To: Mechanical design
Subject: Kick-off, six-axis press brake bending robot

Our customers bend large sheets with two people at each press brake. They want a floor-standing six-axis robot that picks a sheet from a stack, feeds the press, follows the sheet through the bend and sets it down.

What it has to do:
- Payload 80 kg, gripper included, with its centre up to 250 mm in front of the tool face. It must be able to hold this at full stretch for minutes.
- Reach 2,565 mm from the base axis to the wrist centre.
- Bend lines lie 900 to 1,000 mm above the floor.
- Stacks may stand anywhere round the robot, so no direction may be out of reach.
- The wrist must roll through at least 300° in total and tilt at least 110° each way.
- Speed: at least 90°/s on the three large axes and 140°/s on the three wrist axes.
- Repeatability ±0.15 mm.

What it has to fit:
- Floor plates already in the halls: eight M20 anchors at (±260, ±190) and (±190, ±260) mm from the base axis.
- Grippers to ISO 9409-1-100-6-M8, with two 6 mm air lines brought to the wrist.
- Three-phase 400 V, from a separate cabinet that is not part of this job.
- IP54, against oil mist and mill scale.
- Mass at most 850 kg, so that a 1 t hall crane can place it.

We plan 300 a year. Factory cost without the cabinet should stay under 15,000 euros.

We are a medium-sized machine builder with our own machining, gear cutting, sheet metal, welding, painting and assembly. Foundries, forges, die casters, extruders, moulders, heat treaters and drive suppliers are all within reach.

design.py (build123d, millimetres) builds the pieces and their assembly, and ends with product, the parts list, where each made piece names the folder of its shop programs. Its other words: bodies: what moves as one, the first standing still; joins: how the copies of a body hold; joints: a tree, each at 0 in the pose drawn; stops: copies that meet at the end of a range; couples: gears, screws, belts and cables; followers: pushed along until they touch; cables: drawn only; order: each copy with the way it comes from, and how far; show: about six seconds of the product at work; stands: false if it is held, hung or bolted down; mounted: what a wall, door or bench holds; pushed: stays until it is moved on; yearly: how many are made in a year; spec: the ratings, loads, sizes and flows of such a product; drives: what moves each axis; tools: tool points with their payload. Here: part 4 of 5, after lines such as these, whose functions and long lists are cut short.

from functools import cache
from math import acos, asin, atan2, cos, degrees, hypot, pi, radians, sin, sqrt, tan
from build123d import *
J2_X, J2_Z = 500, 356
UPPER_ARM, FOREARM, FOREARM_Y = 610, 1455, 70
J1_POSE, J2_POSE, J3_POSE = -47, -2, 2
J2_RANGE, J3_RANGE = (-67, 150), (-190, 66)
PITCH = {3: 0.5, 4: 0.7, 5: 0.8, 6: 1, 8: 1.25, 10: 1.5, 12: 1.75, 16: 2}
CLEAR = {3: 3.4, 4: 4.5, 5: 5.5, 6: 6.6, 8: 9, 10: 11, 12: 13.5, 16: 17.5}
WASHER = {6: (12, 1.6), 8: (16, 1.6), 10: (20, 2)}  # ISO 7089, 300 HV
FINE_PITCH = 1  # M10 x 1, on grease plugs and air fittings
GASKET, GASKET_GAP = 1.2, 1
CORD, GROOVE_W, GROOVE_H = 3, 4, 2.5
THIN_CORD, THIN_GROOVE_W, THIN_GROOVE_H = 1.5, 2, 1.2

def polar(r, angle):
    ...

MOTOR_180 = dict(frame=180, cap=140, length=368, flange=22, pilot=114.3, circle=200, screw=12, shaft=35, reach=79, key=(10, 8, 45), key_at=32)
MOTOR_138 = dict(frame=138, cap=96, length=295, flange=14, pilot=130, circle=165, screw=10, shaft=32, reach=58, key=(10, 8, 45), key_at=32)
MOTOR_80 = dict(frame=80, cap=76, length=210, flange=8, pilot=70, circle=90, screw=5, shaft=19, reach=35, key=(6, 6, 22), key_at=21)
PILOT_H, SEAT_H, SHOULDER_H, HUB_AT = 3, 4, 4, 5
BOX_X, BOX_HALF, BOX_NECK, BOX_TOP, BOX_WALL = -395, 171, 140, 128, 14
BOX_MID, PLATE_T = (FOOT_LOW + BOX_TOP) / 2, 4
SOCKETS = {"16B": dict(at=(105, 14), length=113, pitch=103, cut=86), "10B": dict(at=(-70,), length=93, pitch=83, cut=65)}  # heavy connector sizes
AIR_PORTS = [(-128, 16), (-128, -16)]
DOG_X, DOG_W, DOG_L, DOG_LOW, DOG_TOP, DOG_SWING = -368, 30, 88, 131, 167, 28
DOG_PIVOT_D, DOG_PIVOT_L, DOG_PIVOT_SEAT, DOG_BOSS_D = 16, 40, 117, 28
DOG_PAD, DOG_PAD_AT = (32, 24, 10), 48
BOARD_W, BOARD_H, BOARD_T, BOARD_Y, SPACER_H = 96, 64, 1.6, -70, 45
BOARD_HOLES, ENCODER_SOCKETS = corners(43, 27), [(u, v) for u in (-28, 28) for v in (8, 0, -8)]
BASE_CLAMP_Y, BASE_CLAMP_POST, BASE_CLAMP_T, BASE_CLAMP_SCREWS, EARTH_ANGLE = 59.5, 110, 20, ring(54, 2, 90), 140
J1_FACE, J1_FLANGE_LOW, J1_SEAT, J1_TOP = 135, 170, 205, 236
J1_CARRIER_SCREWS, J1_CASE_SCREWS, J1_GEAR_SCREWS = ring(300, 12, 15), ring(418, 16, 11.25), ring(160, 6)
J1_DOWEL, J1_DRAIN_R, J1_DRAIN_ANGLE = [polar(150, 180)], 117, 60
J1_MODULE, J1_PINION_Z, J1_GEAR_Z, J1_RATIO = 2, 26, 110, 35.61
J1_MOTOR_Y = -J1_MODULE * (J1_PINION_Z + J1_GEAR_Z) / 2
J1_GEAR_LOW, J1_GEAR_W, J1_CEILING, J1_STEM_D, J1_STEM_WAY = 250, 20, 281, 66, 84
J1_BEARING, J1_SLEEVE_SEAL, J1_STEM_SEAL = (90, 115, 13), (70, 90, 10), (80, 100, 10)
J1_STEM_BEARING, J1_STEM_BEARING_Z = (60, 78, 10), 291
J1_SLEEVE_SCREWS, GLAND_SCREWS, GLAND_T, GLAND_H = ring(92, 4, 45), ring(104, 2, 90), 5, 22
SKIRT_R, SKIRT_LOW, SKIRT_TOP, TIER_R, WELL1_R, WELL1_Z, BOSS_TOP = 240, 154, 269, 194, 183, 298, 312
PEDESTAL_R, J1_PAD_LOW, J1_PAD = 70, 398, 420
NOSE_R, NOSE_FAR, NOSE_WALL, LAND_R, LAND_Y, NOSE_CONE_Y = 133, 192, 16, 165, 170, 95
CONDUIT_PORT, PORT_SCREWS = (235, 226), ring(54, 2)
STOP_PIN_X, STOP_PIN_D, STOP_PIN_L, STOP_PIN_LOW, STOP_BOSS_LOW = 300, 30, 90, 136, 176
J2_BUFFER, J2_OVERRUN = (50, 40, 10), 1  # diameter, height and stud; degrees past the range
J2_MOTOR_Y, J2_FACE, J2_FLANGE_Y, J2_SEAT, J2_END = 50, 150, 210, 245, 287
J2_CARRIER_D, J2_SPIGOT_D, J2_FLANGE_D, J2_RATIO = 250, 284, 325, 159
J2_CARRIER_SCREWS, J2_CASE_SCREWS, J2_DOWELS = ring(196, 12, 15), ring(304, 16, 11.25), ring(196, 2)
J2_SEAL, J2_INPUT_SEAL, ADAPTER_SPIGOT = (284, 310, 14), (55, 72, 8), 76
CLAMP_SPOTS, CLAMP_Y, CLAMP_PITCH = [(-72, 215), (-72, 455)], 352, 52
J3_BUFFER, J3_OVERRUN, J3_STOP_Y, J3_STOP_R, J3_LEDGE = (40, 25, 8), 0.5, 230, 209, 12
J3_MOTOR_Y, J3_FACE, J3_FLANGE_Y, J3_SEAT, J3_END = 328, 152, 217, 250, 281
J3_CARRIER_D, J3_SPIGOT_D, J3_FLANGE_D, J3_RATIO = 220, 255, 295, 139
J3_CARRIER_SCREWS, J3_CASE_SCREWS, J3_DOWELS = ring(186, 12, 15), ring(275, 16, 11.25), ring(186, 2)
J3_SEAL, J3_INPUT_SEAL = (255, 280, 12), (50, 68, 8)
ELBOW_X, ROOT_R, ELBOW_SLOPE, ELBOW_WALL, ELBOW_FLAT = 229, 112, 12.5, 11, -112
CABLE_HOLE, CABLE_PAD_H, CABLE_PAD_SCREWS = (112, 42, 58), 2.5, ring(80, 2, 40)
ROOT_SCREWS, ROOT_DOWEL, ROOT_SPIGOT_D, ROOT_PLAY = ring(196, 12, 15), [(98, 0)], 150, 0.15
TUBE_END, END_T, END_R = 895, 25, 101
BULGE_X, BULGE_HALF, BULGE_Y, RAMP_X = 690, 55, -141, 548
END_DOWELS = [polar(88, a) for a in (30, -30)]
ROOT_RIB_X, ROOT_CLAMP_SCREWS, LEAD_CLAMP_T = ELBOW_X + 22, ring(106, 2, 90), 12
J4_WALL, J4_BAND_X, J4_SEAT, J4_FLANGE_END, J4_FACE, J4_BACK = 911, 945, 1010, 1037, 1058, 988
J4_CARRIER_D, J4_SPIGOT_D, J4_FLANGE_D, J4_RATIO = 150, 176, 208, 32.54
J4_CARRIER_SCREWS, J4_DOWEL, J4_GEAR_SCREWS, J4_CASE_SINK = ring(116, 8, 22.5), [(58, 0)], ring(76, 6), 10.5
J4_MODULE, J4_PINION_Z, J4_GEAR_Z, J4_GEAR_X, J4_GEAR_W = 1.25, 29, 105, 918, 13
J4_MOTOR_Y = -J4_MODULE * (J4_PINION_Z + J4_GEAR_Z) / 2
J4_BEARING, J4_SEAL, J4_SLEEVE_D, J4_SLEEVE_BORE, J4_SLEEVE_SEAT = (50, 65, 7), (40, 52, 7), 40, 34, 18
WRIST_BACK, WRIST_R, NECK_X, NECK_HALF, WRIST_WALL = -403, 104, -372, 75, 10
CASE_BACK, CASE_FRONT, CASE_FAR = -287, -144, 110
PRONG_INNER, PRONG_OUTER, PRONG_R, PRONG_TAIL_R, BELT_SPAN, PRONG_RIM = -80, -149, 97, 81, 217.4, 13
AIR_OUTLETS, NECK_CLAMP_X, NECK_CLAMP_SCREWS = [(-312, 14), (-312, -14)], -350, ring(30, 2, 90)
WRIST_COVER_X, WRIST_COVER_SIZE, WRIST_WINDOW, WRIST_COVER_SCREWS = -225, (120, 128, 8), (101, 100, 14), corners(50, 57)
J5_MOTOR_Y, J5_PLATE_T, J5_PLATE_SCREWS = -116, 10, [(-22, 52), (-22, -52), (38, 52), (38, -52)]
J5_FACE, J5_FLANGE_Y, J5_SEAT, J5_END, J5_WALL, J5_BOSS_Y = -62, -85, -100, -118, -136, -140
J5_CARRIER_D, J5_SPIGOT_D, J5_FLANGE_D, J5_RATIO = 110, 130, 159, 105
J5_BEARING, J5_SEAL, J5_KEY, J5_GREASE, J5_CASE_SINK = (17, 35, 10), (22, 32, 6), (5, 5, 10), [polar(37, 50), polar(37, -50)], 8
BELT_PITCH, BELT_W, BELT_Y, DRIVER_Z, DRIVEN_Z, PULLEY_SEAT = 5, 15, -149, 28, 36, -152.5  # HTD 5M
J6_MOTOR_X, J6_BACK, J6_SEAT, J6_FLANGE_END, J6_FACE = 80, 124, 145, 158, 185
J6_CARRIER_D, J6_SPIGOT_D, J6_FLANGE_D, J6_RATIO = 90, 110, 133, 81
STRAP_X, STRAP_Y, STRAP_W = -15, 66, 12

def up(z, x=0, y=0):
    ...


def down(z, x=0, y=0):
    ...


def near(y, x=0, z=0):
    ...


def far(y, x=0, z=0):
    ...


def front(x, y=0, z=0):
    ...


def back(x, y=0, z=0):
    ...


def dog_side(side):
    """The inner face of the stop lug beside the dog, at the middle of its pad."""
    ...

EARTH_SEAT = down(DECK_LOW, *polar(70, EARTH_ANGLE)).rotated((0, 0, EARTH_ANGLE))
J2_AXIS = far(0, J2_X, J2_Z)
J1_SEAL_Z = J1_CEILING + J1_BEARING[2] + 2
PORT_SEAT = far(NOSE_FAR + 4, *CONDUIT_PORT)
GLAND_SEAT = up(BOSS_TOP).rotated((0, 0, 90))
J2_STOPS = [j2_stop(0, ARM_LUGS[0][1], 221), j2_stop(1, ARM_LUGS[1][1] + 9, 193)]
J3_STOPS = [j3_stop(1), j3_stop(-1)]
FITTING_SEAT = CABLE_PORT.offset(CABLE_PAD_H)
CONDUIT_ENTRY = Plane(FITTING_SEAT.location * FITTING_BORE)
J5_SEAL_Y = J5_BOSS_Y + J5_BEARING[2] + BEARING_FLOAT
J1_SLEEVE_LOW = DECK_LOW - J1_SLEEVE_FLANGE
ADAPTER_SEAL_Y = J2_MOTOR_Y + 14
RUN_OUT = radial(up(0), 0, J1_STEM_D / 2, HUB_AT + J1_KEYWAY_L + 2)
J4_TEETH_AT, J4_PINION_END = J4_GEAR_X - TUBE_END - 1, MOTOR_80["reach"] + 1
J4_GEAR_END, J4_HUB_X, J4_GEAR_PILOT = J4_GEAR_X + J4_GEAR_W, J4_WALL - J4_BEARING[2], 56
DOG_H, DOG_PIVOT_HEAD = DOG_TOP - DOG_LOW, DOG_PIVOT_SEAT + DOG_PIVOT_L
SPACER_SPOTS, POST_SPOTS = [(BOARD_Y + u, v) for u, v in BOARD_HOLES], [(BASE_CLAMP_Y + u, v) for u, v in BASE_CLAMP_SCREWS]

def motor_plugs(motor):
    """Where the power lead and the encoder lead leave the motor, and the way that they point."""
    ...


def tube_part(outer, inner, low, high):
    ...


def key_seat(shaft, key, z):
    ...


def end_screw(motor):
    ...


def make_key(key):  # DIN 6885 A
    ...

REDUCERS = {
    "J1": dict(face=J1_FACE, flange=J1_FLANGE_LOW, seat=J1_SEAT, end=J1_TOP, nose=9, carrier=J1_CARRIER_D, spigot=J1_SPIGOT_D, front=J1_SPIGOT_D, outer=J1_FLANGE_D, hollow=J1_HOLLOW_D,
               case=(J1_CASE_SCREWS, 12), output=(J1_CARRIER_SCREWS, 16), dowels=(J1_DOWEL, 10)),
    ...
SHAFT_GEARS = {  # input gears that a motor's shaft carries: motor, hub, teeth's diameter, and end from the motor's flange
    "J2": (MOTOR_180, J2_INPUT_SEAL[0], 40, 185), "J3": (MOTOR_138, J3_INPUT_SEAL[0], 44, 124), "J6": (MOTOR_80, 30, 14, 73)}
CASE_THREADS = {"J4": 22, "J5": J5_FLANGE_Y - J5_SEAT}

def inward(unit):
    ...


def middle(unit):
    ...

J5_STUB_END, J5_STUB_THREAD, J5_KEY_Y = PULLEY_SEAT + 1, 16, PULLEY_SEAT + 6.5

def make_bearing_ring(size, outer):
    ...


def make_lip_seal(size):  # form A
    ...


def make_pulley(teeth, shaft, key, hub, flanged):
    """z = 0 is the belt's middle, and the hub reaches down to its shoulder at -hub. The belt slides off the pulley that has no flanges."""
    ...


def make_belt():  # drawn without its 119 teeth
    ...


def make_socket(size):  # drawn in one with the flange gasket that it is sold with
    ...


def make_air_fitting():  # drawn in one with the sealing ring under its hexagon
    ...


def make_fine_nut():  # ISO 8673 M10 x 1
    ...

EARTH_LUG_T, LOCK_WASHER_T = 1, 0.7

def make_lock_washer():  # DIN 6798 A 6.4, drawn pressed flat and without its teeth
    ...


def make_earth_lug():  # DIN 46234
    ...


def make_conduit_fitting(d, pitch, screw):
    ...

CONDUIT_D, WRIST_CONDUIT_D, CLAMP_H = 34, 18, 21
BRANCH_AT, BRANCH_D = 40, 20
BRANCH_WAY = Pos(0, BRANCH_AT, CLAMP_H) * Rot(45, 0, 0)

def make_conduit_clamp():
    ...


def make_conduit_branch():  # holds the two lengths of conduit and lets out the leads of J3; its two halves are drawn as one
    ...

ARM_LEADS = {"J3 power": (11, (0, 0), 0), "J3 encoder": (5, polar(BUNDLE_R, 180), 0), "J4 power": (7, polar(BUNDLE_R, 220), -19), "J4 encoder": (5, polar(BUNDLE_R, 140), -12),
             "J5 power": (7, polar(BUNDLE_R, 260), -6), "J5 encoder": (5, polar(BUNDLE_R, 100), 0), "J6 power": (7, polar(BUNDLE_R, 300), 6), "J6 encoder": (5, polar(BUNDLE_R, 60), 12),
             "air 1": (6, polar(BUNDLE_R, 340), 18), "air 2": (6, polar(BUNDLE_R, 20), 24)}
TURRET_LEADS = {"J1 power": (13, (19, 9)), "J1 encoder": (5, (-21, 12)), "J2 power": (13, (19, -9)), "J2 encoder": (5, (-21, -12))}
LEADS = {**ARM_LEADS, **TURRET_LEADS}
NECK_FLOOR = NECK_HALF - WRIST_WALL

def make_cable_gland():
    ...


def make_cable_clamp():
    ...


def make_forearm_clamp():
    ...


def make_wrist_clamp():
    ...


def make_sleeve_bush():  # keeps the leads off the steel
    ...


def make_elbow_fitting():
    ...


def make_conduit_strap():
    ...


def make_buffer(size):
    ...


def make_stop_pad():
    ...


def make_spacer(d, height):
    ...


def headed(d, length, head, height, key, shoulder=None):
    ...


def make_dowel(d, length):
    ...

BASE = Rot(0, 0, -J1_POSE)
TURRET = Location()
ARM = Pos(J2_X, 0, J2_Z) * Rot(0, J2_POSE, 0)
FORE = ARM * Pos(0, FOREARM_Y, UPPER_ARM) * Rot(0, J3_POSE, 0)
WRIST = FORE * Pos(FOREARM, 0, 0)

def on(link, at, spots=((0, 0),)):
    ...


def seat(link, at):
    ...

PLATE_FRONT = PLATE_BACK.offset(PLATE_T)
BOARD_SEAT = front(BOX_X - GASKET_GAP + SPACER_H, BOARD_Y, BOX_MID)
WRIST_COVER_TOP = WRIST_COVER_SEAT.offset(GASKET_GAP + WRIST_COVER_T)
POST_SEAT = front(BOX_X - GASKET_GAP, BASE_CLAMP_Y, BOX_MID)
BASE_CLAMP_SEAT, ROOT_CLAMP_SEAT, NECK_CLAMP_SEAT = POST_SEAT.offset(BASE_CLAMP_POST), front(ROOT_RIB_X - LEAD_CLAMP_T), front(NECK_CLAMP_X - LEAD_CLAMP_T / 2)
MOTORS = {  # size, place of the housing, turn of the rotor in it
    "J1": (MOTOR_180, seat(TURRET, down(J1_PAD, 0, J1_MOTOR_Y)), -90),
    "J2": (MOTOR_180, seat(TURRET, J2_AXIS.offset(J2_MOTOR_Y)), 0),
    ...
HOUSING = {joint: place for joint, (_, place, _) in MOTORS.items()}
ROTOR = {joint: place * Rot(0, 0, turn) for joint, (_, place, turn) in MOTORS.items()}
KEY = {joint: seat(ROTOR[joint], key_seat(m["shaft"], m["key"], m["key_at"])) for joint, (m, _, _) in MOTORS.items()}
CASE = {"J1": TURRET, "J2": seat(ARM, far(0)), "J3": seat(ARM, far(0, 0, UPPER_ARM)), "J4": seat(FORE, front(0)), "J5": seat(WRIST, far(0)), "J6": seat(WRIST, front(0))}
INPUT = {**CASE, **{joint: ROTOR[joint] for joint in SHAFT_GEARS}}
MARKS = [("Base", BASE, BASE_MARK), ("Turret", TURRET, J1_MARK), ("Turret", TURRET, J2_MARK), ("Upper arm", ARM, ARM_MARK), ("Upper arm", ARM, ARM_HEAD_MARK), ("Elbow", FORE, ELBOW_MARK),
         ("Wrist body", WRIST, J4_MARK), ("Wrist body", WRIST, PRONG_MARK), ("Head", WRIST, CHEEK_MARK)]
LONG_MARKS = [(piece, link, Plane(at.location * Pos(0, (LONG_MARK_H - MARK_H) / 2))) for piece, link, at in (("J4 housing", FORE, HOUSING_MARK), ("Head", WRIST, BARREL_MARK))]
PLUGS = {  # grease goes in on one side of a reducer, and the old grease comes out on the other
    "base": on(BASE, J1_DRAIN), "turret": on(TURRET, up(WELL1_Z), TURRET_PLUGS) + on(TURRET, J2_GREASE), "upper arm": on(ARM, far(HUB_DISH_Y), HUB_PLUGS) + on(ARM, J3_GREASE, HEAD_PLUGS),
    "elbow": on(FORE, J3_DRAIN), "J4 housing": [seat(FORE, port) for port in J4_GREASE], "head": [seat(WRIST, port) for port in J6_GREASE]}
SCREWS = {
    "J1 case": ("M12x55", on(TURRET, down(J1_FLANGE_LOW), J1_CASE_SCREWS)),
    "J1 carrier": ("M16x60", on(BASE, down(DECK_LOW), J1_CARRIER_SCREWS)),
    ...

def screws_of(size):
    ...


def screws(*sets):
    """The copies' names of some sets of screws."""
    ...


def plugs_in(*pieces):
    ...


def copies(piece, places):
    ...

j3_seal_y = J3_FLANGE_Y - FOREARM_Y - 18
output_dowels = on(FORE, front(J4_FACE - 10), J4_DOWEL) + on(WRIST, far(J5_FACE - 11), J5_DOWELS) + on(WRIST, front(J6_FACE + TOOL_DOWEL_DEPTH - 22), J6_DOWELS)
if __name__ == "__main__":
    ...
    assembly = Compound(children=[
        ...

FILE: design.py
        seat(TURRET, up(J1_CEILING)) * make_bearing_ring(J1_BEARING, True),  # J1 bearing outer-1
        seat(TURRET, up(J1_CEILING)) * make_bearing_ring(J1_BEARING, False),  # J1 bearing inner-1
        seat(TURRET, up(J1_STEM_BEARING_Z, 0, J1_MOTOR_Y)) * make_bearing_ring(J1_STEM_BEARING, True),  # J1 pinion bearing outer-1
        seat(TURRET, up(J1_STEM_BEARING_Z, 0, J1_MOTOR_Y)) * make_bearing_ring(J1_STEM_BEARING, False),  # J1 pinion bearing inner-1
        seat(FORE, back(J4_WALL)) * make_bearing_ring(J4_BEARING, True),  # J4 bearing outer-1
        seat(FORE, back(J4_WALL)) * make_bearing_ring(J4_BEARING, False),  # J4 bearing inner-1
        seat(WRIST, far(J5_BOSS_Y)) * make_bearing_ring(J5_BEARING, True),  # J5 bearing outer-1
        seat(WRIST, far(J5_BOSS_Y)) * make_bearing_ring(J5_BEARING, False),  # J5 bearing inner-1
        seat(TURRET, down(J1_SEAL_Z + J1_SLEEVE_SEAL[2])) * make_lip_seal(J1_SLEEVE_SEAL),  # J1 sleeve seal-1
        seat(TURRET, down(J1_PAD - SEAT_H, 0, J1_MOTOR_Y)) * make_lip_seal(J1_STEM_SEAL),  # J1 input seal-1
        seat(TURRET, near(NOSE_FAR, J2_X, J2_Z)) * make_lip_seal(J2_SEAL),  # J2 output seal-1
        seat(TURRET, J2_AXIS.offset(ADAPTER_SEAL_Y)) * make_lip_seal(J2_INPUT_SEAL),  # J2 input seal-1
        seat(FORE, near(j3_seal_y)) * make_lip_seal(J3_SEAL),  # J3 output seal-1
        seat(ARM, near(J3_MOTOR_Y - SEAT_H - 2, 0, UPPER_ARM)) * make_lip_seal(J3_INPUT_SEAL),  # J3 input seal-1
        seat(FORE, front(TUBE_END)) * make_lip_seal(J4_SEAL),  # J4 sleeve seal-1
        seat(WRIST, far(J5_SEAL_Y)) * make_lip_seal(J5_SEAL),  # J5 input seal-1
        ROTOR["J5"] * Pos(0, 0, J5_MOTOR_Y - BELT_Y) * make_pulley(DRIVER_Z, MOTOR_80["shaft"], MOTOR_80["key"], J5_MOTOR_Y - BELT_Y - SHOULDER_H, True),  # Motor pulley-1
        seat(WRIST, near(BELT_Y)) * make_pulley(DRIVEN_Z, J5_BEARING[0], J5_KEY, J5_BOSS_Y - BELT_Y, False),  # Reducer pulley-1
        seat(WRIST, near(BELT_Y)) * make_belt(),  # Belt-1
        seat(INPUT["J5"], key_seat(J5_BEARING[0], J5_KEY, J5_KEY_Y)) * make_key(J5_KEY),  # Key 5x5-1
        *copies(tube_part(26, CLEAR[6], 0, 2), on(ROTOR["J4"], up(J4_PINION_END)) + on(WRIST, near(PULLEY_SEAT), [(-BELT_SPAN, 0), (0, 0)])),  # End washer
        *copies(make_socket("16B"), on(BASE, PLATE_FRONT, [(y, 0) for y in SOCKETS["16B"]["at"]])),  # Connector 16B
        *copies(make_socket("10B"), on(BASE, PLATE_FRONT, [(y, 0) for y in SOCKETS["10B"]["at"]])),  # Connector 10B
        *copies(make_air_fitting(), on(BASE, PLATE_FRONT, AIR_PORTS) + on(WRIST, down(-NECK_HALF), AIR_OUTLETS)),  # Air fitting
        *copies(make_fine_nut(), on(BASE, PLATE_FRONT.offset(-PLATE_T - 8.4), AIR_PORTS)),  # Air fitting nut
        seat(BASE, EARTH_SEAT) * make_earth_lug(),  # Earth lug-1
        seat(BASE, EARTH_SEAT.offset(EARTH_LUG_T)) * make_lock_washer(),  # Lock washer-1
        seat(BASE, BASE_CLAMP_SEAT) * make_cable_clamp(),  # Cable clamp-1
        seat(FORE, ROOT_CLAMP_SEAT) * make_forearm_clamp(),  # Forearm clamp-1
        seat(WRIST, NECK_CLAMP_SEAT) * make_wrist_clamp(),  # Wrist clamp-1
        seat(BASE, up(J1_SLEEVE_LOW)) * make_sleeve_bush(),  # Sleeve bush-1
        seat(TURRET, GLAND_SEAT) * make_cable_gland(),  # Cable gland-1
        seat(FORE, FITTING_SEAT) * make_elbow_fitting(),  # Elbow fitting-1
        seat(WRIST, front(STRAP_X)) * make_conduit_strap(),  # Conduit strap-1
        *copies(make_spacer(3, SPACER_H), on(BASE, front(BOX_X - GASKET_GAP, 0, BOX_MID), SPACER_SPOTS)),  # Spacer
        *copies(make_spacer(5, BASE_CLAMP_POST), on(BASE, POST_SEAT, BASE_CLAMP_SCREWS)),  # Clamp post
        seat(TURRET, PORT_SEAT) * make_conduit_fitting(CONDUIT_D + 1, 54, 5),  # Turret fitting-1
        seat(WRIST, WRIST_COVER_TOP) * make_conduit_fitting(WRIST_CONDUIT_D + 1, 42, 4),  # Wrist fitting-1
        seat(ARM, far(CLAMP_Y, *CLAMP_SPOTS[0])) * make_conduit_clamp(),  # Conduit clamp-1
        seat(ARM, far(CLAMP_Y, *CLAMP_SPOTS[1])) * make_conduit_branch(),  # Conduit branch-1
        *copies(make_stop_pad(), [seat(BASE, dog_side(s)) for s in (1, -1)]),  # J1 buffer
        *copies(make_buffer(J2_BUFFER), [seat(TURRET, stop) for stop in J2_STOPS]),  # J2 buffer
        *copies(make_buffer(J3_BUFFER), [seat(ARM, stop) for stop in J3_STOPS]),  # J3 buffer
        seat(BASE, up(DOG_PIVOT_HEAD, DOG_X)) * headed(12, DOG_PIVOT_L + 18, 24, 11, 8, (DOG_PIVOT_D - 0.04, DOG_PIVOT_L)),  # Dog pivot-1
        *copies(headed(10, 8, 14, 3, 5), [place for places in PLUGS.values() for place in places]),  # Grease plug
        seat(TURRET, up(STOP_PIN_LOW, STOP_PIN_X)) * make_dowel(STOP_PIN_D, STOP_PIN_L),  # Stop pin-1
        *copies(make_dowel(10, 24), on(BASE, up(J1_FACE - 14), J1_DOWEL) + on(TURRET, J2_AXIS.offset(J2_FACE - 13), J2_DOWELS) + on(FORE, far(J3_FACE - FOREARM_Y - 12), J3_DOWELS)),  # Dowel 10
        *copies(make_dowel(8, 22), on(FORE, front(ELBOW_X - 12), ROOT_DOWEL) + on(FORE, front(TUBE_END - 12), END_DOWELS) + output_dowels),  # Dowel 8
        *screws_of("M16x60"),  # Screw M16x60
        *screws_of("M12x130"),  # Screw M12x130
        *screws_of("M12x120"),  # Screw M12x120
        *screws_of("M12x90"),  # Screw M12x90
        *screws_of("M12x55"),  # Screw M12x55
        *screws_of("M12x50"),  # Screw M12x50
        *screws_of("M12x40"),  # Screw M12x40
        *screws_of("M10x30"),  # Screw M10x30
        *screws_of("M8x80"),  # Screw M8x80
        *screws_of("M8x70"),  # Screw M8x70
        *screws_of("M8x30"),  # Screw M8x30
        *screws_of("M8x20"),  # Screw M8x20
        *screws_of("M6x50"),  # Screw M6x50
        *screws_of("M6x20"),  # Screw M6x20
        *screws_of("M6x16"),  # Screw M6x16
        *screws_of("M6x12"),  # Screw M6x12
        *screws_of("M5x30"),  # Screw M5x30
        *screws_of("M5x25"),  # Screw M5x25
        *screws_of("M5x20"),  # Screw M5x20
        *screws_of("M5x16"),  # Screw M5x16
        *screws_of("M5x12"),  # Screw M5x12
        *screws_of("M4x12"),  # Screw M4x12
        *screws_of("M4x8"),  # Screw M4x8
        *screws_of("M3x8"),  # Screw M3x8
        *screws_of("and washer M10x40"),  # Screw and washer M10x40
        *screws_of("and washer M8x120"),  # Screw and washer M8x120
        *screws_of("and washer M8x45"),  # Screw and washer M8x45
        *screws_of("and washer M8x25"),  # Screw and washer M8x25
        *screws_of("and washer M6x40"),  # Screw and washer M6x40
        *screws_of("button M5x20"),  # Screw button M5x20
        *screws_of("button M5x14"),  # Screw button M5x14
        *screws_of("button M5x10"),  # Screw button M5x10
        *screws_of("button M4x10"),  # Screw button M4x10
    ])


# What is made and what is bought

YELLOW, GREY, MOTOR_BROWN = "#e6e000 paint", "#504c4e paint", "#3c2e29 paint"
IRON, CAST_ALU, GEAR_STEEL = "ductile iron", "aluminium A356", "case-hardening steel 16MnCr5"  # the foundry supplies the aluminium links in temper T6

MADE = {
    "Base": (IRON, YELLOW), "Turret": (IRON, YELLOW), "Upper arm": (IRON, GREY), "Elbow": (IRON, YELLOW), "Elbow cover": (CAST_ALU, YELLOW), "Forearm": (CAST_ALU, YELLOW),
    "J4 housing": (CAST_ALU, YELLOW), "Wrist body": (CAST_ALU, YELLOW), "Belt cover": (CAST_ALU, YELLOW), "Head": (CAST_ALU, YELLOW),
    "Tool flange": ("alloy steel 42CrMo4", "blackened steel"), "J1 sleeve": ("steel C45", "blackened steel"), "J4 sleeve": ("steel C45", "blackened steel"), "J2 motor flange": ("aluminium 6061-T6", "aluminium"),
    "J1 pinion": (GEAR_STEEL, "steel"), "J1 centre gear": (GEAR_STEEL, "steel"), "J4 pinion": (GEAR_STEEL, "steel"), "J4 centre gear": (GEAR_STEEL, "steel"),
    "Stop dog": ("steel C45", "zinc steel"), "J5 motor plate": ("aluminium 6061-T6", "aluminium"), "Connector plate": ("mild steel S235", YELLOW), "Access plate": ("aluminium 5052-H32", "#969696 paint"),
    "Arm cover": ("aluminium 5052-H32", GREY), "Wrist cover": ("aluminium 5052-H32", "black paint"), "Zero mark": ("stainless steel 304", "stainless steel"), "Long zero mark": ("stainless steel 304", "stainless steel"),
    "Connector gasket": ("rubber NBR", "black rubber"), "Access gasket": ("rubber NBR", "black rubber"), "Wrist gasket": ("rubber NBR", "black rubber"), "Belt gasket": ("rubber NBR", "black rubber"),
    "Battery board": ("FR4", "green plastic"), "Floor plate": ("aluminium 5052-H32", YELLOW),
}


def tapped(spots, d, start, end, male=False, fine=False):
    return [{"male": male, "d": d, "pitch": FINE_PITCH if fine else PITCH[d], "from": [x, y, start], "to": [x, y, end]} for x, y in spots]


def bought(name, grams, material="steel", finish="steel", **more):
    return {"bought": name, "grams": grams, "material": material, "finish": finish, **more}


def motor_pieces(motor, rating, grams):
    name = f"AC servo motor, {motor['frame']} frame, 400 V {rating}, IP65, with shaft seal, 24 V brake and absolute encoder"
    thread = tapped([(0, 0)], end_screw(motor), motor["reach"], motor["reach"] - 2.6 * end_screw(motor))
    parts = {"housing": ("aluminium", MOTOR_BROWN), "stator": ("steel", "copper"), "brake": ("steel", "blackened steel"), "encoder": ("aluminium", "black plastic"), "rotor": ("steel", "steel")}
    return {f"Motor {motor['frame']} {part}": bought(name, g, *look, **({"threads": thread} if part == "rotor" else {})) for (part, look), g in zip(parts.items(), grams)}


def reducer_pieces(joint, size, grams):
    u, name = REDUCERS[joint], f"cycloidal reducer {size}, with faces made to order"
    spots, d = u["output"]
    threads = {"case": tapped(*u["case"], u["seat"], u["seat"] + CASE_THREADS[joint]) if joint in CASE_THREADS else [],
               "carrier": [] if joint == "J4" else tapped(spots, d, u["face"], u["face"] + inward(u) * 2.2 * d),
               "input": {"J1": tapped(J1_GEAR_SCREWS, 8, J1_GEAR_LOW, J1_GEAR_LOW - 12), "J4": tapped(J4_GEAR_SCREWS, 5, J4_GEAR_END, J4_GEAR_END + 10), "J5": tapped([(0, 0)], 6, J5_STUB_END, J5_STUB_END + J5_STUB_THREAD)}.get(joint, [])}
    return {f"{joint} reducer {part}": bought(name, g, threads=found) for (part, found), g in zip(threads.items(), grams)}


def screw_piece(size):
    thread = size.split()[-1]
    if "washer" not in size:
        return {"bought": ("ISO7380 " if "button" in size else "ISO4762 ") + thread, "finish": "blackened steel"}
    d, length = map(int, thread[1:].split("x"))
    return bought(f"socket cap screw {thread}, class 10.9, with captive hardened washer ISO 10644", round(d * d * (length + 2.2 * d) / 170), finish="blackened steel",
                  threads=tapped([(0, 0)], d, 0, WASHER[d][1] - length, True))


def spacer_piece(d, height, grams):
    return bought(f"hexagon spacer M{d}x{height}, male and female", grams, "brass", "brass", threads=tapped([(0, 0)], d, 0, -PLATE_T, True) + tapped([(0, 0)], d, height, height - 2 * d - 2))


def buffer_piece(size, grams):
    d, height, stud = size
    return bought(f"polyurethane stop buffer {d}x{height}, 92 Shore A, with M{stud} stud", grams, "TPU", "black rubber", threads=tapped([(0, 0)], stud, 0, -1.5 * stud, True))


def sized(numbers):
    return "x".join(f"{n:g}" for n in numbers)


SEALS = {"J1 sleeve seal": (J1_SLEEVE_SEAL, "Turret"), "J1 input seal": (J1_STEM_SEAL, "Turret"), "J2 output seal": (J2_SEAL, "Turret"), "J2 input seal": (J2_INPUT_SEAL, "J2 motor flange"),
         "J3 output seal": (J3_SEAL, "Elbow"), "J3 input seal": (J3_INPUT_SEAL, "Upper arm"), "J4 sleeve seal": (J4_SEAL, "J4 housing"), "J5 input seal": (J5_SEAL, "Wrist body")}
BEARINGS = {"J1": ("6818 C3", J1_BEARING, 280), "J1 pinion": ("6812 C3", J1_STEM_BEARING, 104), "J4": ("6810 C3", J4_BEARING, 52), "J5": ("6003-2RS C3", J5_BEARING, 40)}
PIECES = {
    **{name: {"folder": name.lower().replace(" ", "_"), "material": material, "finish": finish} for name, (material, finish) in MADE.items()},
    **motor_pieces(MOTOR_180, "5.5 kW 35 N m, up to 3500 rpm", (7500, 14500, 3500, 300, 7200)),
    **motor_pieces(MOTOR_138, "3.5 kW 22 N m, up to 3500 rpm", (3300, 10600, 2000, 300, 5700)),
    **motor_pieces(MOTOR_80, "1.3 kW 4 N m, up to 5000 rpm", (1000, 2000, 500, 100, 1000)),
    **reducer_pieces("J1", "320C, hollow, 35.61:1", (31000, 44000, 4500)),
    **reducer_pieces("J2", "500N, 159:1", (21000, 36000, 1800)),
    **reducer_pieces("J3", "380N, 139:1", (17000, 27000, 1100)),
    **reducer_pieces("J4", "50C, hollow, 32.54:1", (6500, 7300, 1400)),
    **reducer_pieces("J5", "42N, 105:1", (2400, 3900, 200)),
    **reducer_pieces("J6", "25N, 81:1", (1500, 2300, 200)),
    **{f"{name} bearing {part}": bought(f"ball bearing {number}, {sized(size)}", grams / 2) for name, (number, size, grams) in BEARINGS.items() for part in ("outer", "inner")},
    **{name: bought(f"radial shaft lip seal, form A, {sized(size)}", round(size[1] * size[2] / 25), "rubber FKM", "black rubber") for name, (size, _) in SEALS.items()},
    **{f"O-ring {d}": {"bought": f"ORING {d}x{CORD}"} for d in (385, 279, 250, 171, 125, 105, 336, 236, 206, 136, 96, 76, 263, 161, 70)},
    "Motor O-ring": {"bought": f"ORING {MOTOR_80['pilot']}x{THIN_CORD}"},
    **{f"Key {sized(key[:2])}": bought(f"parallel key DIN 6885 A {sized(key)}", round(key[0] * key[1] * key[2] / 130)) for key in (MOTOR_180["key"], MOTOR_80["key"], J5_KEY)},
    **{f"Screw {size}": screw_piece(size) for size, _ in SCREWS.values()},
    "Motor pulley": bought("timing pulley HTD 28-5M-15 with flanges, bore 19 with keyway", 210),
    "Reducer pulley": bought("timing pulley HTD 36-5M-15 without flanges, bore 17 with keyway", 260),
    "Belt": bought("timing belt HTD 595-5M-15", 35, "rubber", "black rubber"),
    "End washer": bought("shaft end washer 6.6x26x2", 8),
    "Connector 16B": bought("heavy-duty connector socket 16B, bulkhead housing with modular insert, 500 V 70 A", 330, "aluminium", YELLOW),
    "Connector 10B": bought("heavy-duty connector socket 10B, bulkhead housing with insert, 250 V 10 A", 250, "aluminium", YELLOW),
    "Air fitting": bought("push-in bulkhead air fitting M10x1, 6 mm", 25, "brass", "brass", threads=tapped([(0, 0)], 10, 0, -16, True, True)),
    "Air fitting nut": bought("hexagon nut ISO 8673 M10x1", 10, threads=tapped([(0, 0)], 10, 0, 8.4, fine=True)),
    "Earth lug": bought("ring terminal DIN 46234 6-6 for the earth wire", 3, "copper", "copper"),
    "Lock washer": bought("toothed lock washer DIN 6798 A 6.4", 0.4, finish="zinc steel"),
    "Cable clamp": bought("split cable clamp with rubber insert for 14 leads", 90, "PA6", "black plastic"),
    "Forearm clamp": bought("split cable clamp with rubber insert for 8 leads", 50, "PA6", "black plastic"),
    "Wrist clamp": bought("split cable clamp with rubber insert for 6 leads", 45, "PA6", "black plastic",
                          threads=[{"male": False, "d": 5, "pitch": PITCH[5], "from": [x, -NECK_FLOOR, LEAD_CLAMP_T / 2], "to": [x, 12 - NECK_FLOOR, LEAD_CLAMP_T / 2]} for _, x in NECK_CLAMP_SCREWS]),
    "Sleeve bush": bought("slit edge protection bush for a hole of 62", 15, "PA6", "black plastic"),
    "Cable gland": bought("split flanged cable gland with rubber insert for 14 leads, IP54", 130, "PA6", "black plastic"),
    "Elbow fitting": bought("split flanged conduit fitting NW29, 45 degrees", 50, "PA6", "black plastic"),
    "Conduit strap": bought("conduit holder NW14 with cable tie", 15, "PA6", "black plastic"),
    "Sealing cap": bought("sealing cap 14", 2),
    "Spacer": spacer_piece(3, SPACER_H, 9), "Clamp post": spacer_piece(5, BASE_CLAMP_POST, 48),
    "Turret fitting": bought("split flanged conduit fitting NW29", 35, "PA6", "black plastic"),
    "Wrist fitting": bought("split flanged conduit fitting NW14", 18, "PA6", "black plastic"),
    "Conduit clamp": bought("conduit holder NW29", 30, "PA6", "black plastic"),
    "Conduit branch": bought("split Y branch NW29 to NW17 with holder", 70, "PA6", "black plastic"),
    "J1 buffer": bought(f"polyurethane pad {sized(DOG_PAD)}, 92 Shore A", 9, "TPU", "black rubber"), "J2 buffer": buffer_piece(J2_BUFFER, 125), "J3 buffer": buffer_piece(J3_BUFFER, 55),
    "Dog pivot": bought("shoulder screw ISO 7379 16x40, M12", 110, finish="blackened steel", threads=tapped([(0, 0)], 12, -DOG_PIVOT_L, -DOG_PIVOT_L - 18, True)),
    "Grease plug": bought("screw plug DIN 908 M10x1", 7, finish="blackened steel", threads=tapped([(0, 0)], 10, 0, -8, True, True)),
    "Stop pin": bought(f"unhardened dowel pin ISO 2338 {STOP_PIN_D}x{STOP_PIN_L}", 500), "Dowel 10": {"bought": "ISO2338 10x24"}, "Dowel 8": {"bought": "ISO2338 8x22"},
}


def one(*pieces):
    return [f"{piece}-1" for piece in pieces]


def some(piece, *numbers):
    return [f"{piece}-{n}" for n in numbers]


MOTOR_COPY = {"J1": (180, 1), "J2": (180, 2), "J3": (138, 1), "J4": (80, 1), "J5": (80, 2), "J6": (80, 3)}


def motor_part(joint, part):
    return "Motor {} {part}-{}".format(*MOTOR_COPY[joint], part=part)


def fixed(joint):
    return [motor_part(joint, part) for part in ("housing", "stator", "brake", "encoder")]


def key_of(joint):
    return f"Key {sized(MOTORS[joint][0]['key'][:2])}-{(int(joint[1]) - 1) % 3 + 1}"


def shaft_of(joint):
    return [motor_part(joint, "rotor"), key_of(joint)]


def marks_on(*pieces):
    return [f"{kind}-{n + 1}" for kind, marks in (("Zero mark", MARKS), ("Long zero mark", LONG_MARKS)) for n, (piece, _, _) in enumerate(marks) if piece in pieces]


BODIES = {
    "base": one("Base"),
    "dog": one("Stop dog"),
    "turret": [*one("Turret", "J1 reducer case", "J2 reducer carrier", "J2 motor flange", "J1 bearing outer", "J1 pinion bearing outer", "J1 sleeve seal", "J1 input seal", "J2 output seal", "J2 input seal",
                    "O-ring 385", "O-ring 236", "O-ring 161", "Stop pin", "Turret fitting", "Cable gland"), "O-ring 76-2", *fixed("J1"), *fixed("J2"), *marks_on("Turret"), *some("J2 buffer", 1, 2), *plugs_in("turret"),
               *some("Dowel 10", 2, 3), *screws("J1 case", "J2 carrier", "J1 motor", "J2 motor", "J2 flange", "turret port", "gland")],
    "J1 gear": [*one("J1 reducer input", "J1 centre gear", "J1 bearing inner"), *screws("J1 gear")],
    "J1 rotor": [*shaft_of("J1"), *one("J1 pinion", "Sealing cap", "J1 pinion bearing inner"), *screws("J1 pinion")],
    "J2 rotor": [*shaft_of("J2"), "J2 reducer input-1", *screws("J2 input")],
    "upper arm": [*one("Upper arm", "Arm cover", "J2 reducer case", "J3 reducer case", "J3 input seal", "O-ring 250", "O-ring 279", "Conduit clamp", "Conduit branch"), *marks_on("Upper arm"), *fixed("J3"),
                  *some("J3 buffer", 1, 2), *plugs_in("upper arm"), *screws("J2 case", "J3 case", "J3 motor", "clamps", "arm cover")],
    "J3 rotor": [*shaft_of("J3"), "J3 reducer input-1", *screws("J3 input")],
    "forearm": [*one("Elbow", "Elbow cover", "Forearm", "J4 housing", "Access plate", "Access gasket", "J3 reducer carrier", "J4 reducer case", "J4 bearing outer", "J3 output seal", "J4 sleeve seal", "O-ring 206", "O-ring 171"),
                *one("Motor O-ring", "Elbow fitting", "Forearm clamp"), *marks_on("Elbow", "J4 housing"), *fixed("J4"), *plugs_in("elbow", "J4 housing"), *some("Dowel 10", 4, 5), *some("Dowel 8", 1, 2, 3),
                *screws("J3 carrier", "forearm root", "J4 case", "forearm end", "J4 motor", "elbow cover", "access plate", "elbow port", "forearm clamp")],
    "J4 gear": [*one("J4 reducer input", "J4 centre gear", "J4 bearing inner"), *screws("J4 gear")],
    "J4 rotor": [*shaft_of("J4"), *one("J4 pinion", "End washer"), *screws("J4 pinion")],
    "wrist": [*one("Wrist body", "Belt cover", "Belt gasket", "Belt", "Wrist cover", "Wrist gasket", "Wrist fitting", "Wrist clamp", "J4 sleeve", "J5 motor plate", "J4 reducer carrier", "J5 reducer case", "J5 bearing outer",
                   "J5 input seal", "O-ring 136", "O-ring 125"), "Dowel 8-4", *marks_on("Wrist body"), *some("Air fitting", 3, 4), *fixed("J5"),
              *screws("J4 carrier", "J5 case", "J5 plate", "J5 motor", "J5 grease", "belt cover", "wrist port", "wrist cover", "wrist clamp")],
    "J5 pulley": [*one("J5 reducer input", "Reducer pulley", "Key 5x5", "J5 bearing inner"), "End washer-3", *screws("J5 driven")],
    "J5 rotor": [*shaft_of("J5"), "Motor pulley-1", "End washer-2", *screws("J5 driver")],
    "head": [*one("Head", "J5 reducer carrier", "J6 reducer case", "O-ring 96", "O-ring 105", "Conduit strap"), "Motor O-ring-2", *some("Dowel 8", 5, 6), *marks_on("Head"), *plugs_in("head"), *fixed("J6"),
             *screws("J5 carrier", "J6 case", "J6 motor")],
    "J6 rotor": [*shaft_of("J6"), "J6 reducer input-1", *screws("J6 input")],
    "flange": [*one("Tool flange", "J6 reducer carrier", "O-ring 76"), *some("Dowel 8", 7, 8), *screws("tool flange")],
}


def spot(link, *p):
    return [round(v, 3) for v in (link * Pos(*p)).position]


def way(link, *v):
    return [round(c, 5) for c in (link * Pos(*v)).position - link.position]


def hinge(name, parent, child, link, p, axis, travel=None, pose=0):
    return {"name": name, "type": "hinge", "on": parent, "moves": child, "at": spot(link, *p), "axis": way(link, *axis), **({"range": [a - pose for a in travel]} if travel else {})}


X, Y, Z, NX, NY, NZ = (1, 0, 0), (0, 1, 0), (0, 0, 1), (-1, 0, 0), (0, -1, 0), (0, 0, -1)
JOINTS = [
    hinge("J1", "base", "turret", TURRET, (0, 0, middle(REDUCERS["J1"])), Z, (-180, 180), J1_POSE),
    hinge("J2", "turret", "upper arm", ARM, (0, middle(REDUCERS["J2"]), 0), Y, J2_RANGE, J2_POSE),
    hinge("J3", "upper arm", "forearm", ARM, (0, middle(REDUCERS["J3"]), UPPER_ARM), Y, J3_RANGE, J3_POSE),
    hinge("J4", "forearm", "wrist", FORE, (middle(REDUCERS["J4"]), 0, 0), X, (-170, 170)),
    hinge("J5", "wrist", "head", WRIST, (0, middle(REDUCERS["J5"]), 0), Y, (-130, 130)),
    hinge("J6", "head", "flange", WRIST, (middle(REDUCERS["J6"]), 0, 0), X, (-360, 360)),
    hinge("dog", "base", "dog", BASE, (DOG_X, 0, DOG_LOW + 15), Z, (-DOG_SWING, DOG_SWING)),
    hinge("J1 gear", "turret", "J1 gear", TURRET, (0, 0, J1_CEILING + 6), Z),
    hinge("J1 rotor", "turret", "J1 rotor", TURRET, (0, J1_MOTOR_Y, J1_PAD + 20), Z),
    hinge("J2 rotor", "turret", "J2 rotor", ARM, (0, J2_MOTOR_Y - 20, 0), Y),
    hinge("J3 rotor", "upper arm", "J3 rotor", ARM, (0, J3_MOTOR_Y + 15, UPPER_ARM), Y),
    hinge("J4 gear", "forearm", "J4 gear", FORE, (J4_WALL - 3, 0, 0), X),
    hinge("J4 rotor", "forearm", "J4 rotor", FORE, (TUBE_END - 10, J4_MOTOR_Y, 0), X),
    hinge("J5 pulley", "wrist", "J5 pulley", WRIST, (0, J5_BOSS_Y + 5, 0), Y),
    hinge("J5 rotor", "wrist", "J5 rotor", WRIST, (-BELT_SPAN, J5_MOTOR_Y + 10, 0), Y),
    hinge("J6 rotor", "head", "J6 rotor", WRIST, (J6_MOTOR_X - 10, 0, 0), X),
]


def geared(follows, joint, ratio):
    return {"follows": follows, "drive": joint, "ratio": ratio, "between": one(f"{joint} reducer input", f"{joint} reducer {'case' if joint == 'J2' else 'carrier'}"), "unit": True}


COUPLES = [
    geared("J1 gear", "J1", J1_RATIO), geared("J2 rotor", "J2", 1 - J2_RATIO), geared("J3 rotor", "J3", J3_RATIO),
    geared("J4 gear", "J4", -J4_RATIO), geared("J5 pulley", "J5", J5_RATIO), geared("J6 rotor", "J6", J6_RATIO),
    {"follows": "J1 rotor", "drive": "J1 gear", "ratio": -J1_GEAR_Z / J1_PINION_Z, "between": one("J1 pinion", "J1 centre gear")},
    {"follows": "J4 rotor", "drive": "J4 gear", "ratio": -J4_GEAR_Z / J4_PINION_Z, "between": one("J4 pinion", "J4 centre gear")},
    {"follows": "J5 rotor", "drive": "J5 pulley", "between": one("Motor pulley", "Reducer pulley"), "belt": "Belt-1"},
]

# Rated and peak torque are the lesser of the reducer's and of the motor's (three times at peak) through the gearing at 85%.
# At full speed the motors of J1 to J3 turn at 2800 to 3000 rpm and those of the wrist at 2800 to 4200; they give their rated torque up to their rated power,
# and more for the seconds of a move. The motors in forearm and wrist shed their heat through the aluminium castings.
DRIVES = [{"joint": joint, "by": [motor_part(joint, "stator"), motor_part(joint, "rotor")], "rated": rated, "peak": peak, "speed": speed, "brake": True}
          for joint, rated, peak, speed in (("J1", 3130, 7840, 110), ("J2", 4700, 12250, 105), ("J3", 2600, 7800, 130), ("J4", 400, 1200, 215), ("J5", 410, 1020, 160), ("J6", 245, 610, 205))]

JOINS = [
    *([f"{seal}-1", f"{housing}-1", "press"] for seal, (_, housing) in SEALS.items()),
    *([*one(a, b), "press"] for a, b in (("J1 bearing inner", "J1 centre gear"), ("J1 pinion bearing inner", "J1 pinion"), ("J4 bearing inner", "J4 centre gear"), ("J5 bearing inner", "J5 reducer input"),
                                         ("J4 sleeve", "Wrist body"), ("Stop pin", "Turret"), ("Sleeve bush", "J1 sleeve"))),
    [*one("Sealing cap", "J1 pinion"), "glue"],
    *([buffer, "Base-1", "glue"] for buffer in some("J1 buffer", 1, 2)),
    ["Conduit strap-1", motor_part("J6", "housing"), "tie"],
    *([f"Dowel 10-{n + 1}", f"{link}-1", "press"] for n, link in enumerate(("Base", "Turret", "Turret", "Elbow", "Elbow"))),
    *([f"Dowel 8-{n + 1}", f"{link}-1", "press"] for n, link in enumerate(("Elbow", "Forearm", "Forearm", "Wrist body", "Head", "Head", "Tool flange", "Tool flange"))),
    *([mark, f"{piece}-1", "glue"] for piece in MADE for mark in marks_on(piece)),
]

# Electrics. The controller's cabinet is left out: its cables plug into the three connectors of the base.
#   Motor rail: 3 x 400 V from the cabinet's six servo drives, through a 40 A breaker and two contactors in series; each drive trips on its motor's overload.
#   Brake rail: 24 V, 5 A from the cabinet's supply, one relay output with a freewheel diode for each brake.
#   Encoder rail: 5 V, 1 A from the drives, through X3 and the battery board.
#   Back-up rail: 3.6 V, 0.3 mA from two lithium cells on the battery board, each behind a fuse of 50 mA and a diode.
#     To change them, the cabinet is switched off and the connector plate is drawn out on the harness's loop, with all its leads plugged in; they are changed one at a time.
#   Earth: each motor's earth core bonds the link that carries it, and a wire of 6 mm2 from X1 bonds the base at a screw of its own.
#   Motor    rated, peak    drive    connector   back EMF at full speed   lead: phases and earth, brake pair
#   J1, J2   21 A, 62 A     75 A     X1          280 V                    4 x 4 + 2 x 0.75 mm2, brake 1 A
#   J3       13 A, 39 A     50 A     X2          310 V                    4 x 2.5 + 2 x 0.5 mm2, brake 0.8 A
#   J4 - J6  3.6 A, 11 A    15 A     X2          190 to 285 V             4 x 0.75 + 2 x 0.25 mm2, brake 0.4 A
#   Each encoder has a screened lead of three pairs (5 V, data, back-up) from its socket on the battery board; the data go on through X3 to its drive.
#   The stop buttons of cabinet, pendant and press brake open both contactors and the brake rail on two channels. The arm has no fan and no other sensor.
#   Two air hoses for the gripper run from the base to the wrist.

LINKS = {"base": BASE, "turret": TURRET, "upper arm": ARM, "forearm": FORE, "wrist": WRIST, "head": WRIST}


def stations(body, *rows):
    """Places on a cable's way: point, direction, and the direction across the bundle."""
    return [(body, Plane(p, Vector(across) - Vector(d) * (Vector(across).dot(Vector(d)) / Vector(d).length ** 2), d)) for p, d, across in rows]


def through(places, offset=(0, 0)):
    return [[body, spot(LINKS[body], *at.from_local_coords(offset)), way(LINKS[body], *at.z_dir)] for body, at in places]


def free(body, *rows):
    return [[body, spot(LINKS[body], *p), way(LINKS[body], *Vector(d).normalized())] for p, d in rows]


def along_arm(*heights):
    return stations("upper arm", *(((CLAMP_SPOTS[0][0], CLAMP_Y + CLAMP_H, z), Z, (-1, 1, 0)) for z in heights))


def into_plug(body, joint, which):
    plugs, out = motor_plugs(MOTORS[joint][0])
    return [[body, spot(HOUSING[joint], *(plugs[which] + out * gap)), way(HOUSING[joint], *-out)] for gap in (12, 0)]


# The base's clamp stands on the connector plate. From there the bundle lies in a loose turn on the floor plate, so that J1's twist is spread over 1.5 m
# up to the turret's gland, 120 degrees a metre, and the plate can be drawn out by 250 mm.
IN_CLAMP = [("base", BASE_CLAMP_SEAT.offset(along)) for along in (-1, BASE_CLAMP_T + 1)]
UNDER_DECK = IN_CLAMP + stations("base", *(((x, y, 36), (*polar(1, heading), 0), (*polar(1, heading + 90), 0)) for x, y, heading in
                                           ((-125, 130, 45), (20, 200, 0), (200, 20, -90), (20, -180, 180), (-150, -85, 90), (-65, 0, 0))), ((0, 0, J1_SLEEVE_LOW - 4), Z, Y))
SLEEVE_TOP = [("turret", GLAND_SEAT.offset(height)) for height in (-2, GLAND_H + 1)]
INTO_NOSE = stations("turret", ((80, 12, 406), (1, 0.2, 0), (0, 1, -1)), ((WELL1_R + 8, 30, 360), (1, 0.1, -0.25), (0, 1, -0.6)))
TO_PORT = stations("turret", ((285, 45, 300), (0.1, 0.3, -1), Y), ((CONDUIT_PORT[0], 140, CONDUIT_PORT[1]), Y, (-1, 0, 1)))
BRANCH_Z = CLAMP_SPOTS[1][1] - BRANCH_AT
J2_LOOP = stations("turret", ((CONDUIT_PORT[0], NOSE_FAR + 8, CONDUIT_PORT[1]), Y, (-1, 0, 1)), ((CONDUIT_PORT[0], 275, CONDUIT_PORT[1]), Y, (-1, 0, 1)), ((380, 440, 205), (1, 0.1, 0.1), (0, 1, 1))) + stations(
    "upper arm", ((10, 440, 0), (-0.2, -0.1, 1), (-1, 1, 0))) + along_arm(CLAMP_SPOTS[0][1] - 20, CLAMP_SPOTS[0][1] + 20, BRANCH_Z - 22)
# The loop over the elbow is long enough to bend gently through the whole range of J3.
J3_LOOP = along_arm(CLAMP_SPOTS[1][1] + 20) + stations("upper arm", ((-220, 395, 730), (-0.4, -0.1, 1), (-1, 1, 0)), ((-140, 190, 960), (0.7, -0.7, 0), (-0.3, 0, 1))) + [
    ("forearm", CONDUIT_ENTRY.offset(along)) for along in (-52, -18)]
BRANCH = [("upper arm", Plane(far(CLAMP_Y, *CLAMP_SPOTS[1]).location * BRANCH_WAY).offset(along)) for along in (22, 48)]
# J4 twists its six leads over the 850 mm between the clamps in the forearm's root and in the wrist's neck.
IN_TUBE = [("forearm", ROOT_CLAMP_SEAT.offset(along)) for along in (-1, LEAD_CLAMP_T + 1)] + stations("forearm", ((RAMP_X - 40, 10, -15), X, Y))
J4_BORE = stations("forearm", ((TUBE_END - 70, 0, 0), X, Y)) + [("wrist", NECK_CLAMP_SEAT.offset(along)) for along in (-1, LEAD_CLAMP_T + 1)]
J5_LOOP = stations("wrist", ((WRIST_COVER_X, CASE_FAR + 12, 0), Y, Z), ((WRIST_COVER_X, CASE_FAR + 40, 0), Y, Z), ((-100, 210, 0), X, Z)) + stations(
    "head", ((45, 120, 0), NY, Z), *(((x, STRAP_Y, 0), NX, Z) for x in (STRAP_X + STRAP_W + 1, STRAP_X - 6)))

INSERT_X = BOX_X - GASKET_GAP - PLATE_T + 14


def lead_start(name):
    kind, n = name.split()[1], int(name[1]) - 1 if name[0] == "J" else int(name[-1]) - 1
    if kind == "power":
        x, y, z = INSERT_X, SOCKETS["16B"]["at"][n > 1], BOX_MID + (14, -14, 12, 0, -11, -22)[n]
    elif kind == "encoder":
        x, y, z = BOARD_SEAT.offset(BOARD_T).from_local_coords(ENCODER_SOCKETS[n])
    else:
        x, y, z = INSERT_X + 2, AIR_PORTS[n][0], BOX_MID - AIR_PORTS[n][1]
    start, (u, v) = free("base", ((x, y, z), X)), LEADS[name][1]
    if kind == "power":
        return start
    return start + free("base", ((-335, y, z), X), ((-315, y + 20, z), Y), ((-307, BASE_CLAMP_Y + u - 20, BOX_MID + v), Y))


def up_the_arm(name):
    offset = ARM_LEADS[name][1]
    return lead_start(name) + through(UNDER_DECK + SLEEVE_TOP + INTO_NOSE + TO_PORT + J2_LOOP, offset)


def to_forearm(name):
    _, offset, y = ARM_LEADS[name]
    throat = free("forearm", ((140, CABLE_HOLE[1] + y, 99), (0.65, 0, -0.76)), ((178, 28 + y, 45), (0.7, -0.25, -0.7)))
    return up_the_arm(name) + through(J3_LOOP, offset) + throat + through(IN_TUBE, offset)


def to_wrist(name):
    return to_forearm(name) + through(J4_BORE, ARM_LEADS[name][1])


def to_turret(name):
    return lead_start(name) + through(UNDER_DECK + SLEEVE_TOP, TURRET_LEADS[name][1])


WAYS = {
    "J1 power": to_turret("J1 power") + free("turret", ((40, -5, 420), (0.7, -0.3, 0.6)), ((112, -100, 510), (0, -1, 0.6)), ((100, -215, 595), (-0.2, -1, 0.4))) + into_plug("turret", "J1", 0),
    "J1 encoder": to_turret("J1 encoder") + free("turret", ((40, -22, 440), (0.7, 0, 0.7)), ((104, -80, 560), (0, -0.5, 1)), ((104, -185, 745), (0, -1, 0.6))) + into_plug("turret", "J1", 1),
    "J2 power": to_turret("J2 power") + through(INTO_NOSE, TURRET_LEADS["J2 power"][1]) + free("turret", ((268, -40, 380), NY), ((300, -120, 340), (0.5, -0.6, -0.7)), ((450, -225, 240), (1, -0.25, -0.1)),
                                                                                             ((550, -245, 246), X), ((600, -195, 246), Y)) + into_plug("turret", "J2", 0),
    "J2 encoder": to_turret("J2 encoder") + through(INTO_NOSE, TURRET_LEADS["J2 encoder"][1]) + free("turret", ((248, -40, 374), NY), ((290, -130, 335), (0.5, -0.6, -0.7)), ((450, -232, 262), (1, -0.2, 0)),
                                                                                                   ((548, -246, 266), X), ((571, -269, 268), NY)) + into_plug("turret", "J2", 1),
    "J3 power": up_the_arm("J3 power") + through(BRANCH, (-3, 0)) + free("upper arm", ((-84, 452, 494), (0, 0.8, 0.6))) + into_plug("upper arm", "J3", 0),
    "J3 encoder": up_the_arm("J3 encoder") + through(BRANCH, (6, 0)) + free("upper arm", ((-72, 470, 535), (0, 1, 0.4)), ((-72, 565, 545), Y)) + into_plug("upper arm", "J3", 1),
    **{f"J4 {kind}": to_forearm(f"J4 {kind}") + free("forearm", ((618, -55, side * 13), (1, -1, 0)), ((684, -127, side * 13), (1, -0.25, 0))) + into_plug("forearm", "J4", which) for which, (kind, side) in enumerate((("power", 1), ("encoder", -1)))},
    **{f"J5 {kind}": to_wrist(f"J5 {kind}") + free("wrist", ((-295, 8, side * 42), (0.7, 0.35, side * 0.6)), ((-266, 62, side * 57), Y), ((-BELT_SPAN - 46, 85, side * 35), (0, 0, -side))) + into_plug("wrist", "J5", which)
       for which, (kind, side) in enumerate((("power", 1), ("encoder", -1)))},
    **{f"J6 {kind}": to_wrist(f"J6 {kind}") + free("wrist", ((-296, 22, side * 4), (1, 1.2, 0)), ((-268, 76, side * 4), (0.3, 1, 0)), ((-246, 100, side * 4), (1, 0.25, 0))) + through(J5_LOOP, (side * 3.5, 0))
       + free("head", ((-98, 92, side * 7), NX), ((-123, 69, side * 10), NY)) + into_plug("head", "J6", which) for which, (kind, side) in enumerate((("power", -1), ("encoder", 1)))},
    **{f"air {n + 1}": to_wrist(f"air {n + 1}") + free("wrist", ((x, y, 16 - NECK_HALF), NZ)) for n, (x, y) in enumerate(AIR_OUTLETS)},
}
CABLES = [
    *({"d": LEADS[name][0], "finish": "blue plastic" if "air" in name else "black rubber", "through": points} for name, points in WAYS.items()),
    {"d": 10, "finish": "black rubber", "through": free("base", *(((x, BOARD_Y, BOX_MID), X) for x in (INSERT_X, BOARD_SEAT.origin.X)))},  # X3 to the battery board
    {"d": 4.5, "finish": "green plastic", "through": free("base", *(((x, SOCKETS["16B"]["at"][0], BOX_MID + 32), X) for x in (INSERT_X, -335)), ((-230, 95, 90), X), ((-125, 185, 82), (1, 0.5, 0)), ((-75, 160, 82), (-0.2, -1, 0)), ((-104, 98, 84), (0.2, -1, 0.1)),
                                                          (EARTH_SEAT.from_local_coords((18, 0, 3.2)), -EARTH_SEAT.x_dir))},  # earth wire
    {"d": CONDUIT_D, "finish": "grey plastic", "through": through(J2_LOOP + along_arm(BRANCH_Z - 10))},  # the conduits are slit, and close round the leads with their plugs on
    {"d": CONDUIT_D, "finish": "grey plastic", "through": through(along_arm(BRANCH_Z + 25) + J3_LOOP)},
    {"d": WRIST_CONDUIT_D, "finish": "grey plastic", "through": through(J5_LOOP)},
]


def put(names, link=None, side=None, travel=None):
    return {"put": names, **({"from": way(link, *side), "travel": travel} if link is not None else {})}


def screw_in(key):
    size, places = SCREWS[key]
    past = MOTORS[key[:2]][0]["length"] if key.endswith("motor") else 0
    return put(screws(key), places[0], Z, int(size.split("x")[1]) + 5 + past)


def screw_in_beside_tube(key):
    """One by one, from the side of the forearm."""
    size, places = SCREWS[key]
    across = lambda place: (FORE.inverse() * place).position
    return [{"put": [name], "path": [way(place, 0, 0, int(size.split("x")[1]) + 3), way(FORE, 0, across(place).Y, across(place).Z)]} for name, place in zip(screws(key), places)]


def reducer(joint):
    return one(*(f"{joint} reducer {part}" for part in ("case", "carrier", "input") if part != "input" or joint not in SHAFT_GEARS))


def motor(joint):
    steps = [put(fixed(joint) + [motor_part(joint, "rotor")]), put([key_of(joint)], KEY[joint], Z, 20)]
    return steps + [put(one(f"{joint} reducer input"), ROTOR[joint], Z, 90), screw_in(f"{joint} input")] if joint in SHAFT_GEARS else steps

def put_plugs(piece):
    return [put([name], place, Z, 15) for name, place in zip(plugs_in(piece), PLUGS[piece])]


def put_marks():
    return [put([f"{kind}-{n + 1}"], seat(link, at), Z, 5) for kind, marks in (("Zero mark", MARKS), ("Long zero mark", LONG_MARKS)) for n, (_, link, at) in enumerate(marks)]


def o_rings(joint, case, carrier):
    s = inward(REDUCERS[joint])
    return [put([case], CASE[joint], (0, 0, s), 60), put([carrier], CASE[joint], (0, 0, -s), 20)]


def group(name, *steps):
    return {"group": name, "steps": list(steps)}


# The harness is one loom, whose small plugs pass the sleeves one by one. It is laid in as the links go on, before its glands, clamps and covers are closed;
# the order has no step for it
ORDER = [
    group("J1 reducer", put(reducer("J1")), *o_rings("J1", "O-ring 385-1", "O-ring 336-1"), put(["O-ring 263-1"], TURRET, NZ, 20), put(one("J1 centre gear"), TURRET, Z, 30), screw_in("J1 gear"),
          put(one("J1 bearing outer", "J1 bearing inner"), TURRET, Z, 30)),
    group("turret", put(one("Turret")), put(one("J1 sleeve seal"), TURRET, NZ, 180), put(one("J1 input seal"), TURRET, Z, 30), put(one("J2 output seal"), TURRET, Y, 30), put(some("Dowel 10", 2, 3), TURRET, Y, 70),
          put(one("Stop pin"), TURRET, NZ, 60), put(["@J1 reducer"], TURRET, NZ, 170), screw_in("J1 case"), *put_plugs("turret"), *(put([f"J2 buffer-{n + 1}"], p.location, Z, 20) for n, p in enumerate(J2_STOPS)),
          put(one("Turret fitting"), TURRET, Y, 20), screw_in("turret port"), put(one("Cable gland"), TURRET, Z, 140), screw_in("gland")),
    group("J1 sleeve", put(one("J1 sleeve")), put(["O-ring 70-1"], BASE, Z, 220), put(one("Sleeve bush"), BASE, NZ, 25)),
    group("pedestal", put(one("Base")), put(["Dowel 10-1"], BASE, Z, 40), *put_plugs("base"),
          *(put([f"J1 buffer-{n + 1}"], seat(BASE, dog_side(s)), Z, 10) for n, s in enumerate((1, -1))), put(one("Stop dog"), BASE, Z, 50), put(one("Dog pivot"), BASE, Z, 70),
          put(["@turret"], BASE, Z, 60), screw_in("J1 carrier"), put(["@J1 sleeve"], BASE, NZ, 330), screw_in("J1 sleeve"),
          put(one("Earth lug"), BASE, NZ, 120), put(one("Lock washer"), BASE, NZ, 120), screw_in("earth"), put(one("Floor plate"), BASE, NZ, 20), screw_in("floor plate")),
    put(["@pedestal"]),
    group("J1 pinion", put(one("J1 pinion")), put(one("Sealing cap"), seat(ROTOR["J1"], RUN_OUT), Z, 15), put(one("J1 pinion bearing outer", "J1 pinion bearing inner"), TURRET, NZ, 60)),
    group("J1 motor", *motor("J1"), put(["@J1 pinion"], TURRET, NZ, 90), screw_in("J1 pinion")),
    put(["@J1 motor"], TURRET, Z, 200), screw_in("J1 motor"),
    group("J2 reducer", put(reducer("J2")), *o_rings("J2", "O-ring 279-1", "O-ring 236-1"), put(["O-ring 161-1"], ARM, NY, 20)),
    group("J3 reducer", put(reducer("J3")), *o_rings("J3", "O-ring 250-1", "O-ring 206-1")),
    group("upper arm", put(one("Upper arm")), put(one("J3 input seal"), ARM, Y, 30), put(["@J2 reducer"], ARM, NY, 130), screw_in("J2 case"), put(["@J3 reducer"], ARM, NY, 100), screw_in("J3 case"),
          put(one("Arm cover"), ARM, NY, 20), screw_in("arm cover"), *put_plugs("upper arm"), put(one("Conduit clamp", "Conduit branch"), ARM, Y, 20), screw_in("clamps"),
          *(put([f"J3 buffer-{n + 1}"], seat(ARM, p), Z, 15) for n, p in enumerate(J3_STOPS))),
    put(["@upper arm"], ARM, Y, 170), screw_in("J2 carrier"),
    group("J2 flange", put(one("J2 motor flange")), put(one("J2 input seal"), ARM, NY, 30), put(["O-ring 76-2"], ARM, Y, 20)),
    put(["@J2 flange"], ARM, NY, 200), screw_in("J2 flange"),
    group("J2 motor", *motor("J2")), put(["@J2 motor"], ARM, NY, 260), screw_in("J2 motor"),
    group("elbow", put(one("Elbow")), put(one("J3 output seal"), FORE, Y, 70), put(some("Dowel 10", 4, 5), FORE, Y, 120), put(["Dowel 8-1"], FORE, X, 30), *put_plugs("elbow"),
          put(one("Elbow fitting"), seat(FORE, FITTING_SEAT), Z, 25), screw_in("elbow port")),
    put(["@elbow"], FORE, NY, 130), screw_in("J3 carrier"), put(one("Elbow cover"), FORE, NY, 180), screw_in("elbow cover"),
    group("J3 motor", *motor("J3")), put(["@J3 motor"], ARM, Y, 150), screw_in("J3 motor"),
    group("forearm", put(one("Forearm")), put(one("Forearm clamp"), FORE, NX, 40), screw_in("forearm clamp"), put(some("Dowel 8", 2, 3), FORE, X, 30)),
    put(["@forearm"], FORE, X, 40), *screw_in_beside_tube("forearm root"),
    group("J4 reducer", put(reducer("J4")), *o_rings("J4", "O-ring 171-1", "O-ring 136-1")),
    group("J4 housing", put(one("J4 housing")), put(one("J4 sleeve seal"), FORE, NX, 20), *put_plugs("J4 housing")),
